Subject: Tool-free clamp for our KF40 vacuum lines

Hello,

We build and service the pumping lines of process tools. Our fitters make and break small-flange joints all day, in gloves and often in tight corners. We need a hinged ring clamp, tightened by a wing nut, for ISO-KF size 40 joints. We expect to take 20,000 a year.

It must fit ISO 2861 flanges: 55 mm outside diameter, rims 3.0 mm thick at the edge, backs sloping at 15 degrees, tube up to 44.5 mm. Between them sits a centering ring with a 3.9 mm web and a 42 x 5 mm O-ring. Many of our older flanges have worn to 2.9 mm rims, and these must still pull up tight.

The clamp goes on from the side of a standing line, without tools, and should come off by hand without prying. Nothing should drop off during normal fitting. Closed on the flanges, it should stay within 110 mm by 75 mm across the pipe and 26 mm along it. Keep it under 250 g, because some joints hang on thin gauge tubes.

Fingers give about 1 N m. Sooner or later somebody puts 2 N m on it, and that must not bend it for good.

The joints run from 1e-8 mbar to 0.5 bar above atmosphere, and from -20 to 150 °C. The clamps sit in clean rooms and are wiped with isopropanol. They may not rust, flake or mark gloves, and no edge may snag a glove.

This is a middle-priced product: it should last for years, but it is still a consumable fitting. Our usual maker is a general metal fittings firm. It has machining, presswork and finishing in house, and suppliers for castings, forgings, cold-formed parts, die castings, mouldings, springs and standard fasteners.

Regards,
Purchasing, vacuum systems

The designer's answer:

## What the joint asks of the clamp

Two 3.0 mm rims and a 3.9 mm web make 9.9 mm at the 55 mm edge. A fresh 5 mm O-ring holds the rims 1.1 mm further apart. The clamp must therefore reach over about 11 mm, draw it down to 9.9 mm, and still have travel left at 9.7 mm on worn rims.

Squeezing the O-ring takes an estimated 650 N. Overpressure adds little: 0.05 N/mm² on a 47 mm circle is 87 N. The real load case is the hand on the nut.

## How the ring opens and latches

| Choice | Option | Result |
|---|---|---|
| Hinge | One pin through half-lapped ears | Single shear: 2.0 kN on a 3.4 mm pin is 220 MPa, off the ring's middle plane |
| Hinge | **Link with two pins** | Double shear, 110 MPa, load in the middle plane; each half can centre itself |
| Latch | Over-centre toggle | Fixed closing length, while the seated lug gap varies by about 1.7 mm between new and worn rims; needs an adjuster or a spring |
| Latch | **Swing bolt and nut** | Takes up any gap and holds by its thread |
| Body | Die-cast aluminium | Light and cheap, but bare metal marks gloves, a coating can flake, and it yields lower |
| Body | **Stainless steel** | Wipes clean with no coating; its mass fits the 250 g limit |

The hinge axis lies 38 mm from the pipe's axis and the bolt 44.2 mm on the other side. Each half is a lever, so it presses on the flanges with (38 + 44.2) / 38 = 2.16 times the bolt's force. The link carries 1.16 times the bolt's force.

## From finger torque to bolt force

With an M5 x 0.8 thread, a collar rubbing at about 4.3 mm radius and friction of 0.15, the torque arm is 0.13 + 0.39 + 0.65 = 1.16 mm. So 2 N m gives 1.7 kN in the bolt and 2.0 kN in the link. The nut runs dry and may rub harder: at friction of 0.3 the arm is 2.2 mm, and 1 N m still gives 450 N.

Even at a flank friction of 0.3, the flanges are pressed together with about 2.16 / tan(15° + 16.7°) = 3.5 times the bolt's force, less what the steeper lips beside the crown take. That is up to 1.6 kN from the fingers, or 450 x 2.16 / tan(29° + 16.7°) = 950 N if those lips took it all, against 650 + 87 = 737 N.

## A groove that wedges but still slips over a fresh seal

The groove is 9.8 mm wide at 55 mm diameter, just under the 9.9 mm stack, so the rims wedge on the 15 degree flanks. The root diameter of 59 mm stays clear of the rims. Each millimetre that the halves move in closes the flanges by 2 x tan 15° = 0.54 mm.

A full V all round would catch on rims held apart by a fresh O-ring. The true flank is therefore kept on a pad of 66 degrees at the crown of each half. Beside it the lips are bevelled more steeply, in steps up to 29 degrees. The bevels pass over unsqueezed rims and rest on seated ones, where they prop the lug and the ear. The lips are also cut back at 27 and 30 degrees near the split, so that they swing over the rims.

The groove's centre is set so that the lugs stand about 4.6 mm apart on new flanges. The crown moves out 1.1 mm at 38 mm from the hinge, so each lug, at 82 mm, moves about 2.3 mm. Worn rims use up 1.7 mm of this gap.

## Two halves from one casting

The body is 16.5 mm thick and 67 mm in outside diameter. It is symmetrical about its middle plane, so one casting turned over serves both sides. Each has an ear for the link and a lug with an open 5.6 mm slot. In the pivot half the slot is a fork for the bolt's eye; in the latch half the bolt swings into it. Only the pivot half is drilled for the bolt pin.

At 40,000 castings a year, investment casting gives the groove with its bevels and the bolt slot in one go. A forging would need every stepped groove milled. The groove's ends run straight and flare, so that its core draws out toward the split. The 2.3 mm link slot is too narrow and deep to cast, so it is sawn. That leaves square edges which could snag a glove, so they are rounded to 0.3 mm, like those of the bolt slot.

## Thread length and the nut's seat

The bolt's thread runs from 10 to 36.4 mm from the eye. To swing in over a fresh O-ring, the nut's seat stands about 29 mm out, which leaves 7 mm of thread in the nut, or 9 turns. The nut can stay on throughout.

The nut has its own 10 mm collar, which reaches 2.2 mm past the slot on each side, so no loose washer is needed.

| Piece | Count | Material | Process | What the process asks |
|---|---|---|---|---|
| Pivot half, latch half | 1 + 1 | Stainless 17-4 PH | Investment cast, slit, slot edges rounded, drilled, aged, polished, passivated | Rounded corners; groove open toward the split |
| Link | 1 | Stainless spring steel 301 | Stamped from 2 mm strip, tumbled | 3.6 mm holes and 2.5 mm webs, both wider than the strip is thick |
| Hinge pin | 2 | Stainless 304 (302HQ wire) | Cold headed, riveted | Small heads, countersunk seats |
| Bolt pin | 1 | Stainless 304 (302HQ wire) | Cold headed, riveted flush | The same |
| Swing bolt | 1 | Stainless 304 (A2-70) | Ball headed, flats trimmed, thread rolled, eye drilled | Thread ends short of the eye |
| Wing nut | 1 | Stainless Nitronic 60 | Investment cast, faced, drilled, tapped, polished | Die parts in the plane of the wings |

There are no catalogue parts. Castings, cold-headed parts and strip are bought in. A 304 nut would gall on the 304 bolt without anti-seize, and anti-seize can mark a glove. The nut is therefore cast in Nitronic 60, a gall-resistant stainless, and runs dry.

## Putting it together

1. Slide the link into the pivot half's ear and push in a hinge pin.
2. Slide the latch half over the link and push in the second pin.
3. Put the bolt's eye into the fork and push in the bolt pin.
4. Rivet all three pins, with shims in the slots so that the cheeks don't pinch.
5. Run on the nut, then check swing and lug gap on master flanges.

## Where it meets the brief, and where it doesn't

| Target | Verdict |
|---|---|
| KF40 flanges and ring | Met: 9.8 mm groove on a 9.9 mm stack; the bore clears the tube by 24.2 - 0.7 - 22.25 = 1.25 mm, and by 0.15 mm with the lugs shut |
| Worn 2.9 mm rims | To be tested: about 2.9 mm of lug gap unloaded, but an estimated 0.6 mm left at 1.4 kN; a groove cast 0.1 mm too wide takes 2 x 2.16 x 0.1 / 0.54 = 0.8 mm, so its tolerance must be set first |
| 110 x 75 x 26 mm | Met: about 98 x 66 x 23 mm, with the wings at their widest in each direction |
| Under 250 g | Met: 190 g |
| On from the side, no tools | Met: each hinge folds about 185 degrees, and the bolt swings clear; gloved use in tight corners is still to be tried |
| Nothing drops off | Open: the nut isn't captive, and comes off 9 turns past where the bolt swings in over a fresh O-ring; the thread's tip must be staked, which isn't in the model yet |
| Off without prying | To be tested: the flanks release at friction of 0.15, but dry ones can stick at 0.3, over tan 15° = 0.27, so the lugs may need finger grips, which the model lacks |
| 2 N m without lasting bend | To be tested: the lips should hold about 3 x 0.7 = 2.1 kN at the bolt, against 1.7 kN; see below |
| 1e-8 mbar to 0.5 bar over | To be tested on the joint; the clamping force exceeds the 737 N needed at a nut friction of 0.3, but the dry nut's bolt force at 1 N m still needs measuring |
| -20 to 150 °C | To be tested; all pieces are stainless, but the pins' yield at 150 °C must first be checked against 2 N m |
| No rust, flaking or marks | To be tested: bare stainless throughout, which isopropanol doesn't attack, with no plating or paint to flake and no anti-seize to mark a glove; but the halves rust more readily than 304, and the dry nut mustn't gall or shed metal |
| No snagging edges | To be tested after polishing and tumbling; the halves' outer edges are rounded to 1 mm, and those of their slots to 0.3 mm; the groove's lip edges are still sharp and must be rounded, and the bolt's tip, at least 0.9 mm past the wings, needs a dome |
| Middle price | Not costed |
| Lasts for years | Not shown: wear of the thread, nut seat and pins needs a cycle test, to a count asked of the buyer |
| 20,000 a year | The processes suit 40,000 half castings and 60,000 pins; the suppliers' capacity has to be confirmed |

The lips are the weak spot. The standard groove leaves them thin. In CF8, the cast form of 304, their edges beside the lug are estimated to yield from 0.9 kN, or under 0.7 kN on worn rims with broken edges. At 1.7 kN the lug could keep a set of about 0.02 mm, or 0.1 mm on such rims. The clamp would still take up, but fingers alone would leave little or no margin. The halves are therefore cast in 17-4 PH stainless and aged: 1.7 / 0.7 asks for at least 2.4 times the yield of CF8, and it has over 3 times. It rusts more readily than 304 and could dent the flanges, so both need a test.

The pins are the next. The hinge pins' 110 MPa of shear counts as 1.73 x 110 = 190 MPa, so their wire's least yield must be specified. Across the 5.6 mm fork a 3.9 mm pin would see about 220 MPa of bending at 1.7 kN, close to the yield of soft wire. The pin is therefore 4.4 mm, which gives 220 x (3.9 / 4.4)³ = 153 MPa and leaves a 2.2 mm wall around the eye's hole. Riveting also means that a worn clamp is replaced whole.

## Ready for its tests, not yet for release

By the sums the clamp takes a 2 N m twist at room temperature, and it has no grease to leave on a glove. Its release waits for the changes and tests above. First come the dry nut's bolt force at 1 N m, and rust and dented flanges from the 17-4 PH halves.

design.py (build123d, millimetres) builds the pieces and their assembly, and ends with product, the parts list, where each made piece names the folder of its shop programs. Its other words: bodies: what moves as one, the first standing still; joins: how the copies of a body hold; joints: a tree, each at 0 in the pose drawn; after: joints that move first; holds_by: the pair that keeps a setting, or hand, or load; stops: copies that meet at the end of a range; order: each copy with the way it comes from, and how far; show: about six seconds of the product at work; stands: false if it is held, hung or bolted down; set: formed after fitting; comes_out: pulls right out; part_of: the larger machine; yearly: how many are made in a year; spec: the ratings, loads, sizes and flows of such a product.

FILE: design.py
from math import radians, tan

from build123d import *


# Groove: ISO 2861, KF40 clamp
FLANGE_D = 55
GROOVE_W = 9.8  # at the flanges' outside diameter, 0.1 under two rims of 3 and a web of 3.9
FLANK = 15  # degrees
ROOT_D, ROOT_R = 59, 1.5
BORE_D = 48.4
GROOVE_Y = 0.9  # the groove's centre; it leaves 4.6 between the lugs on seated flanges
PAD_ARC = 57  # degrees from either end of a half to the pad at its crown, which draws the flanges together
# Beside the pad the lips are bevelled inside FLANGE_D: they pass over unsqueezed rims, and rest on seated ones
LEAD_ARC, LEAD_BEVEL = 20, 29
BEVELS = [(LEAD_ARC, LEAD_BEVEL), (42, 23), (45, 18), (PAD_ARC, FLANK)]  # degrees from the end, and slope
LEAD_L, LEAD_FLARE = 11, 0.6  # straight, flared ends

# Half rings, about the bore's centre
RING_D = 67
THICK = 16.5
EDGE_R, SLOT_EDGE_R = 1, 0.3
SPLIT = 1.8  # to the lug's inner face
LUG_END, LUG_W, LUG_CORNER = 50.5, 8.8, 1.8
LIP_CUT_X = 30.8
LUG_LIP_CUT, EAR_LIP_CUT = 30, 27  # degrees; the lips are cut back to swing over the rims
HINGE_X = 38
PIN_PITCH = 13.4
EAR_R = 4.6
EAR_SLOPE = 12  # degrees
LUG_BLEND, EAR_BLEND, LIP_BLEND = 2, 2.5, 2
BOLT_X = -44.2
BOLT_SLOT_X, BOLT_SLOT_W = -37.5, 5.6
LINK_SLOT_X, LINK_SLOT_W = 33, 2.3
HINGE_AT = (HINGE_X, SPLIT + PIN_PITCH / 2)
BOLT_AT = (BOLT_X, SPLIT + LUG_W / 2)

# Pins and link
HINGE_HOLE_D, BOLT_HOLE_D = 3.5, 4.5
PIN_PLAY = 0.1
HEAD_OVER, SINK_OVER = 0.7, 0.9  # head and 90 degree countersink, over the hole's diameter
HEAD_PROUD, HEAD_EDGE_R = 0.4, 0.25  # of the hinge pins; the bolt pin is flush
LINK_W, LINK_T = 8.6, 2
LINK_HOLE_D, EYE_HOLE_D = HINGE_HOLE_D + PIN_PLAY, BOLT_HOLE_D + PIN_PLAY  # free on pins swollen by riveting
HINGE_HOLE, BOLT_HOLE = (HINGE_AT, HINGE_HOLE_D), (BOLT_AT, BOLT_HOLE_D)

# Swing bolt, thread ISO 261 M5
THREAD_D, PITCH = 5, 0.8
BOLT_L = 37  # from the eye's centre
THREAD_L = 27
TIP_CHAMFER = 0.6
EYE_D = 9
EYE_T, NECK_R = 5.2, 1

# Wing nut, from its seat
COLLAR_D, COLLAR_H, COLLAR_EDGE_R = 10, 1.5, 0.4  # bridges the lug's slot
HUB_D, HUB_TOP_D, HUB_H = 9, 7.5, 8.2
SPAN, WING_H, WING_T = 23, 18.3, 3
WING_GAP, WING_ROOT_GAP = 8, 5.6  # between the wings, at the top and at the foot
WING_FOOT = (3.6, 1.8)  # where the wing's curved edge starts inside the hub
WING_ARC_R = 24
WING_CORNER, WING_EDGE_R = 1, 0.4
POCKET_RIM, POCKET_FROM, POCKET_DEEP, POCKET_R = 1.3, 10.5, 0.4, 0.9
NUT_TURN = 49  # degrees from the ring's plane

MID_Z = 9.4  # height of the ring's middle plane
ON_BASE = (Align.CENTER, Align.CENTER, Align.MIN)


def groove_section(angle, bevel=FLANK, flare=0):
    """The V section of the groove, at an angle from the hinge; inside the flanges' diameter it opens by bevel."""
    flank = [(d / 2, GROOVE_W / 2 + flare + (FLANGE_D - d) / 2 * tan(radians(slope)))
             for d, slope in ((BORE_D - 2, bevel), (FLANGE_D, FLANK), (ROOT_D, FLANK))]
    with BuildSketch(Plane.XZ.rotated((0, 0, angle))) as section:
        Polygon(*[(r, -z) for r, z in flank], *flank[::-1], align=None)
        fillet(section.vertices().group_by(Axis.X)[-1], ROOT_R)
    return section.sketch.face()


def groove():
    """The room for both flange rims: a lead-in and stepped bevels at each end, and the pad between them."""
    mouth = Pos(Vector(0, -LEAD_L).rotate(Axis.Z, LEAD_ARC)) * groove_section(LEAD_ARC, LEAD_BEVEL, LEAD_FLARE)
    with BuildPart() as room:
        loft([mouth, groove_section(LEAD_ARC, LEAD_BEVEL)], ruled=True)
        for start, end in zip(BEVELS, BEVELS[1:]):
            middle = [(a + b) / 2 for a, b in zip(start, end)]
            loft([groove_section(*row) for row in (start, middle, end)])
        mirror(about=Plane.YZ)
        revolve(groove_section(PAD_ARC), Axis.Z, 180 - 2 * PAD_ARC)
    return room.part


def corners_on(outline, d):
    """The corners of a sketch that lie on a circle about the origin, from left to right."""
    return outline.vertices().filter_by(lambda v: abs(Vector(v).length - d / 2) < 0.01).sort_by(Axis.X)


def half_casting():
    """The one casting that both halves are made from: forked lug at -x, hinge ear at +x."""
    ear_back = Vector(-1, 0).rotate(Axis.Z, -EAR_SLOPE)
    ear_top = Vector(HINGE_AT) + ear_back.rotate(Axis.Z, -90) * EAR_R
    ear_low = HINGE_AT[1] - EAR_R
    with BuildPart() as half:
        with BuildSketch() as outline:
            Circle(RING_D / 2)
            with Locations((-LUG_END, SPLIT)):
                Rectangle(LUG_END, LUG_W, align=Align.MIN)
            with BuildLine():
                ear = Polyline(ear_top, ear_top + ear_back * HINGE_X, (0, ear_low), (HINGE_X, ear_low))
                TangentArc(ear @ 1, ear @ 0, tangent=(1, 0))
            make_face()
            Circle(BORE_D / 2, mode=Mode.SUBTRACT)
            # The split, with the lips cut back
            Polygon((-LUG_END, SPLIT), (-LUG_END, -RING_D), (HINGE_X, -RING_D), (HINGE_X, ear_low), (LIP_CUT_X, ear_low),
                    (0, ear_low + LIP_CUT_X * tan(radians(EAR_LIP_CUT))), (0, SPLIT + LIP_CUT_X * tan(radians(LUG_LIP_CUT))),
                    (-LIP_CUT_X, SPLIT), align=None, mode=Mode.SUBTRACT)
            fillet(corners_on(outline, RING_D)[0], LUG_BLEND)
            fillet(corners_on(outline, RING_D)[-1], EAR_BLEND)
            fillet(corners_on(outline, BORE_D), LIP_BLEND)
            fillet(outline.vertices().filter_by(lambda v: abs(abs(v.X) - LIP_CUT_X) < 0.001), LIP_BLEND)
            fillet(outline.vertices().group_by(Axis.X)[0], LUG_CORNER)
        extrude(amount=THICK / 2, both=True)
        fillet(half.edges().filter_by(Plane.XY), EDGE_R)
        with Locations((0, GROOVE_Y)):
            add(groove(), mode=Mode.SUBTRACT)
        # Open slot for the bolt
        with BuildSketch(Plane.XZ):
            with Locations((-LUG_END, 0)):
                SlotOverall(2 * (LUG_END + BOLT_SLOT_X), BOLT_SLOT_W)
        extrude(amount=-RING_D / 2, mode=Mode.SUBTRACT)
        fillet(half.edges(Select.NEW), SLOT_EDGE_R)
    return half.part


def machined_half(*holes):
    """The casting with its link slot and its rivet holes, countersunk from both faces."""
    with BuildPart() as half:
        add(half_casting())
        with BuildSketch(Plane.XZ):
            with Locations((LINK_SLOT_X, 0)):
                RectangleRounded(RING_D, LINK_SLOT_W, SLOT_EDGE_R, align=(Align.MIN, Align.CENTER))
        extrude(amount=-RING_D / 2, mode=Mode.SUBTRACT)
        fillet(half.edges(Select.NEW), SLOT_EDGE_R)
        for at, d in holes:
            with Locations(at), Locations(Plane.XY.offset(THICK / 2), Plane.YX.offset(THICK / 2)):
                CounterSinkHole(d / 2, (d + SINK_OVER) / 2, THICK / 2, counter_sink_angle=90)
    return half.part


def make_pivot_half():
    return machined_half(HINGE_HOLE, BOLT_HOLE)


def make_latch_half():
    return machined_half(HINGE_HOLE)


def make_link():
    with BuildPart() as link:
        with BuildSketch():
            SlotCenterToCenter(PIN_PITCH, LINK_W, rotation=90)  # round ends
            with GridLocations(0, PIN_PITCH, 1, 2):
                Circle(LINK_HOLE_D / 2, mode=Mode.SUBTRACT)
        extrude(amount=LINK_T / 2, both=True)
    return link.part


def riveted_pin(hole_d, proud):
    """A pin as set, with a countersunk head at each end."""
    pin_r, head_r = (hole_d - PIN_PLAY) / 2, (hole_d + HEAD_OVER) / 2
    neck = (THICK - SINK_OVER - PIN_PLAY) / 2
    top = THICK / 2 + proud
    head = [(pin_r, neck), (head_r, neck + head_r - pin_r), (head_r, top), (0, top)]
    with BuildPart() as pin:
        with BuildSketch(Plane.XZ):
            Polygon(*[(r, -z) for r, z in head[::-1]], *head, align=None)
        revolve(axis=Axis.Z)
        if proud:
            fillet(pin.faces().filter_by(Plane.XY).edges(), HEAD_EDGE_R)
    return pin.part


def make_hinge_pin():
    return riveted_pin(HINGE_HOLE_D, HEAD_PROUD)


def make_bolt_pin():
    return riveted_pin(BOLT_HOLE_D, 0)


def ball_stud():
    """The swing bolt as headed: a ball on a shank along z."""
    with BuildPart() as stud:
        Sphere(EYE_D / 2)
        Cylinder(THREAD_D / 2, BOLT_L, align=ON_BASE)
        fillet(stud.edges().filter_by(Plane.XY).sort_by(Axis.Z)[-2], NECK_R)
        chamfer(stud.edges().sort_by(Axis.Z)[-1], TIP_CHAMFER)
    return stud.part


def make_swing_bolt():
    with BuildPart() as bolt:
        add(ball_stud())
        Box(2 * EYE_D, EYE_T, 3 * BOLT_L, mode=Mode.INTERSECT)  # the eye's flats
        with Locations(Plane.XZ):
            Hole(EYE_HOLE_D / 2)
    return bolt.part


def wing_nut_casting():
    with BuildPart() as nut:
        with BuildSketch(Plane.XZ) as wing:
            with BuildLine():
                edge = Polyline((SPAN / 2, WING_H), (WING_GAP / 2, WING_H), (WING_ROOT_GAP / 2, WING_FOOT[1]), WING_FOOT)
                RadiusArc(edge @ 0, edge @ 1, WING_ARC_R)
            make_face()
            fillet(wing.vertices().group_by(Axis.Y)[-1], WING_CORNER)
        extrude(amount=WING_T / 2, both=True)
        fillet(nut.edges().filter_by(Plane.XZ), WING_EDGE_R)
        # A finger pocket in each face
        with BuildSketch(Plane.XZ.offset(WING_T / 2), Plane.XZ.offset(POCKET_DEEP - WING_T / 2)) as pocket:
            add(wing.sketch_local)
            offset(amount=-POCKET_RIM)
            split(bisect_by=Plane.ZX.offset(POCKET_FROM))
            fillet(pocket.vertices(), POCKET_R)
        extrude(amount=-POCKET_DEEP, mode=Mode.SUBTRACT)
        mirror(about=Plane.YZ)
        Cone(HUB_D / 2, HUB_TOP_D / 2, HUB_H, align=ON_BASE)
        Cylinder(COLLAR_D / 2, COLLAR_H, align=ON_BASE)
        fillet(nut.faces().filter_by(Plane.XY).sort_by(Axis.Z)[1].outer_wire().edges(), COLLAR_EDGE_R)
    return nut.part


def make_wing_nut():
    with BuildPart() as nut:
        add(wing_nut_casting())
        Hole(THREAD_D / 2)
    return nut.part


NEAR_PIN = (HINGE_X, -PIN_PITCH / 2, MID_Z)
FAR_PIN = (HINGE_X, PIN_PITCH / 2, MID_Z)
EYE = (BOLT_X, -LUG_W / 2, MID_Z)
NUT_SEAT = (BOLT_X, LUG_W, MID_Z)

if __name__ == "__main__":
    hinge_pin = make_hinge_pin()
    assembly = Compound(children=[
        Location((0, SPLIT, MID_Z), (180, 0, 0)) * make_pivot_half(),  # Pivot half-1
        Location((0, -SPLIT, MID_Z)) * make_latch_half(),  # Latch half-1
        Location((HINGE_X, 0, MID_Z)) * make_link(),  # Link-1
        Location(NEAR_PIN) * hinge_pin,  # Hinge pin-1
        Location(FAR_PIN) * hinge_pin,  # Hinge pin-2
        Location(EYE) * make_bolt_pin(),  # Bolt pin-1
        Location(EYE, (-90, 0, 0)) * make_swing_bolt(),  # Swing bolt-1
        Location(NUT_SEAT, (-90, 0, -NUT_TURN)) * make_wing_nut(),  # Wing nut-1
    ])

STAINLESS = {"material": "stainless steel 304", "finish": "stainless"}  # pins 302HQ wire, bolt A2-70
AGED_CASTING = {**STAINLESS, "material": "stainless steel 17-4 PH"}  # the thin lips would yield in CF8
DRY_CASTING = {**STAINLESS, "material": "stainless steel Nitronic 60"}  # runs on the bolt without anti-seize
HARD_STRIP = {**STAINLESS, "material": "stainless spring steel 301"}  # the link carries 2 kN on 10 mm2
M5 = {"d": THREAD_D, "pitch": PITCH}
SWING_IN, SWING_OUT, FOLDED = -15, 213, 185  # degrees at which the pieces meet
LOOSE = {"nut": 3 * 360}
UNLATCHED = {**LOOSE, "swing": 105}

product = {
    "name": "KF32/40 hinged wing-nut vacuum clamp",
    "yearly": 20000,
    "pieces": {
        "Pivot half": {"folder": "pivot_half", **AGED_CASTING},
        "Latch half": {"folder": "latch_half", **AGED_CASTING},
        "Link": {"folder": "link", **HARD_STRIP},
        "Hinge pin": {"folder": "hinge_pin", **STAINLESS, "set": True},
        "Bolt pin": {"folder": "bolt_pin", **STAINLESS, "set": True},
        "Swing bolt": {"folder": "swing_bolt", **STAINLESS,
                       "threads": [{"male": True, **M5, "from": [0, 0, BOLT_L - THREAD_L], "to": [0, 0, BOLT_L - TIP_CHAMFER]}]},
        "Wing nut": {"folder": "wing_nut", **DRY_CASTING,
                     "threads": [{"male": False, **M5, "from": [0, 0, 0], "to": [0, 0, HUB_H]}]},
    },
    "bodies": {
        "pivot half": ["Pivot half-1", "Hinge pin-1", "Bolt pin-1"],
        "link": ["Link-1"],
        "latch half": ["Latch half-1", "Hinge pin-2"],
        "bolt": ["Swing bolt-1"],
        "nut": ["Wing nut-1"],
    },
    "joins": [
        ["Hinge pin-1", "Pivot half-1", "stake"],
        ["Hinge pin-2", "Latch half-1", "stake"],
        ["Bolt pin-1", "Pivot half-1", "stake"],
    ],
    "joints": [
        {"name": "swing", "type": "hinge", "on": "pivot half", "moves": "bolt", "at": EYE, "axis": [0, 0, 1],
         "range": [SWING_IN, SWING_OUT], "after": LOOSE, "holds_by": ["Wing nut-1", "Latch half-1"]},
        {"name": "nut", "type": "screw", "on": "bolt", "moves": "nut", "at": NUT_SEAT, "axis": [0, 1, 0],
         "pitch": PITCH, "range": [0, 30 * 360], "comes_out": True},
        # Each hinge's range is with the other at 0; either goes below 0 once the other is open
        {"name": "link", "type": "hinge", "on": "pivot half", "moves": "link", "at": NEAR_PIN, "axis": [0, 0, -1],
         "range": [0, FOLDED], "after": UNLATCHED, "holds_by": "hand"},
        {"name": "jaw", "type": "hinge", "on": "link", "moves": "latch half", "at": FAR_PIN, "axis": [0, 0, -1],
         "range": [0, FOLDED], "after": UNLATCHED, "holds_by": "hand"},
    ],
    "stops": [
        {"joint": "nut", "at": 0, "between": ["Wing nut-1", "Latch half-1"]},
        {"joint": "swing", "at": SWING_IN, "between": ["Swing bolt-1", "Latch half-1"]},
        {"joint": "swing", "at": SWING_OUT, "between": ["Wing nut-1", "Pivot half-1"]},
        {"joint": "link", "at": 0, "between": ["Latch half-1", "Pivot half-1"]},
        {"joint": "link", "at": FOLDED, "between": ["Link-1", "Pivot half-1"]},
        {"joint": "jaw", "at": 0, "between": ["Latch half-1", "Pivot half-1"]},
        {"joint": "jaw", "at": FOLDED, "between": ["Latch half-1", "Link-1"]},
    ],
    "order": [
        {"put": ["Pivot half-1"]},
        {"put": ["Link-1"], "from": [1, 0, 0], "travel": 15},
        {"put": ["Hinge pin-1"], "from": [0, 0, -1], "travel": 20},
        {"put": ["Latch half-1"], "from": [0, 1, 0], "travel": 20},
        {"put": ["Hinge pin-2"], "from": [0, 0, -1], "travel": 20},
        {"put": ["Swing bolt-1"], "from": [-1, 0, 0], "travel": 15},
        {"put": ["Bolt pin-1"], "from": [0, 0, -1], "travel": 20},
        {"put": ["Wing nut-1"], "from": [0, 1, 0], "travel": 30},  # screwed on after the pins are riveted
    ],
    "show": [
        {"move": LOOSE, "seconds": 1.2},
        {"move": UNLATCHED, "seconds": 0.8},
        {"move": {"link": 30, "jaw": 30}, "seconds": 1.1},
        {"move": {"link": 0, "jaw": 0}, "seconds": 1.1},
        {"move": {"swing": 0}, "seconds": 0.8},
        {"move": {"nut": 0}, "seconds": 1.2},
    ],
    "stands": False,  # it hangs on the flanges
    "part_of": "vacuum line with KF40 flanges",
    "spec": {
        "mates": [["Pivot half-1", "KF40 clamp", [0, SPLIT - GROOVE_Y, MID_Z], [0, 0, 1]],
                  ["Latch half-1", "KF40 clamp", [0, GROOVE_Y - SPLIT, MID_Z], [0, 0, 1]]],
        "vacuum": [], "wetted": [], "flows": [],  # the clamp stands outside the seal; the ratings are the joint's
        "mbar": 1e-8,
        "bar": 1.5,  # absolute
        "range_c": [-20, 150],
        "bake_c": 150,
        "grams": 190,
        "loads": [{"joint": "nut", "newton_metres": 2}],
    },
}
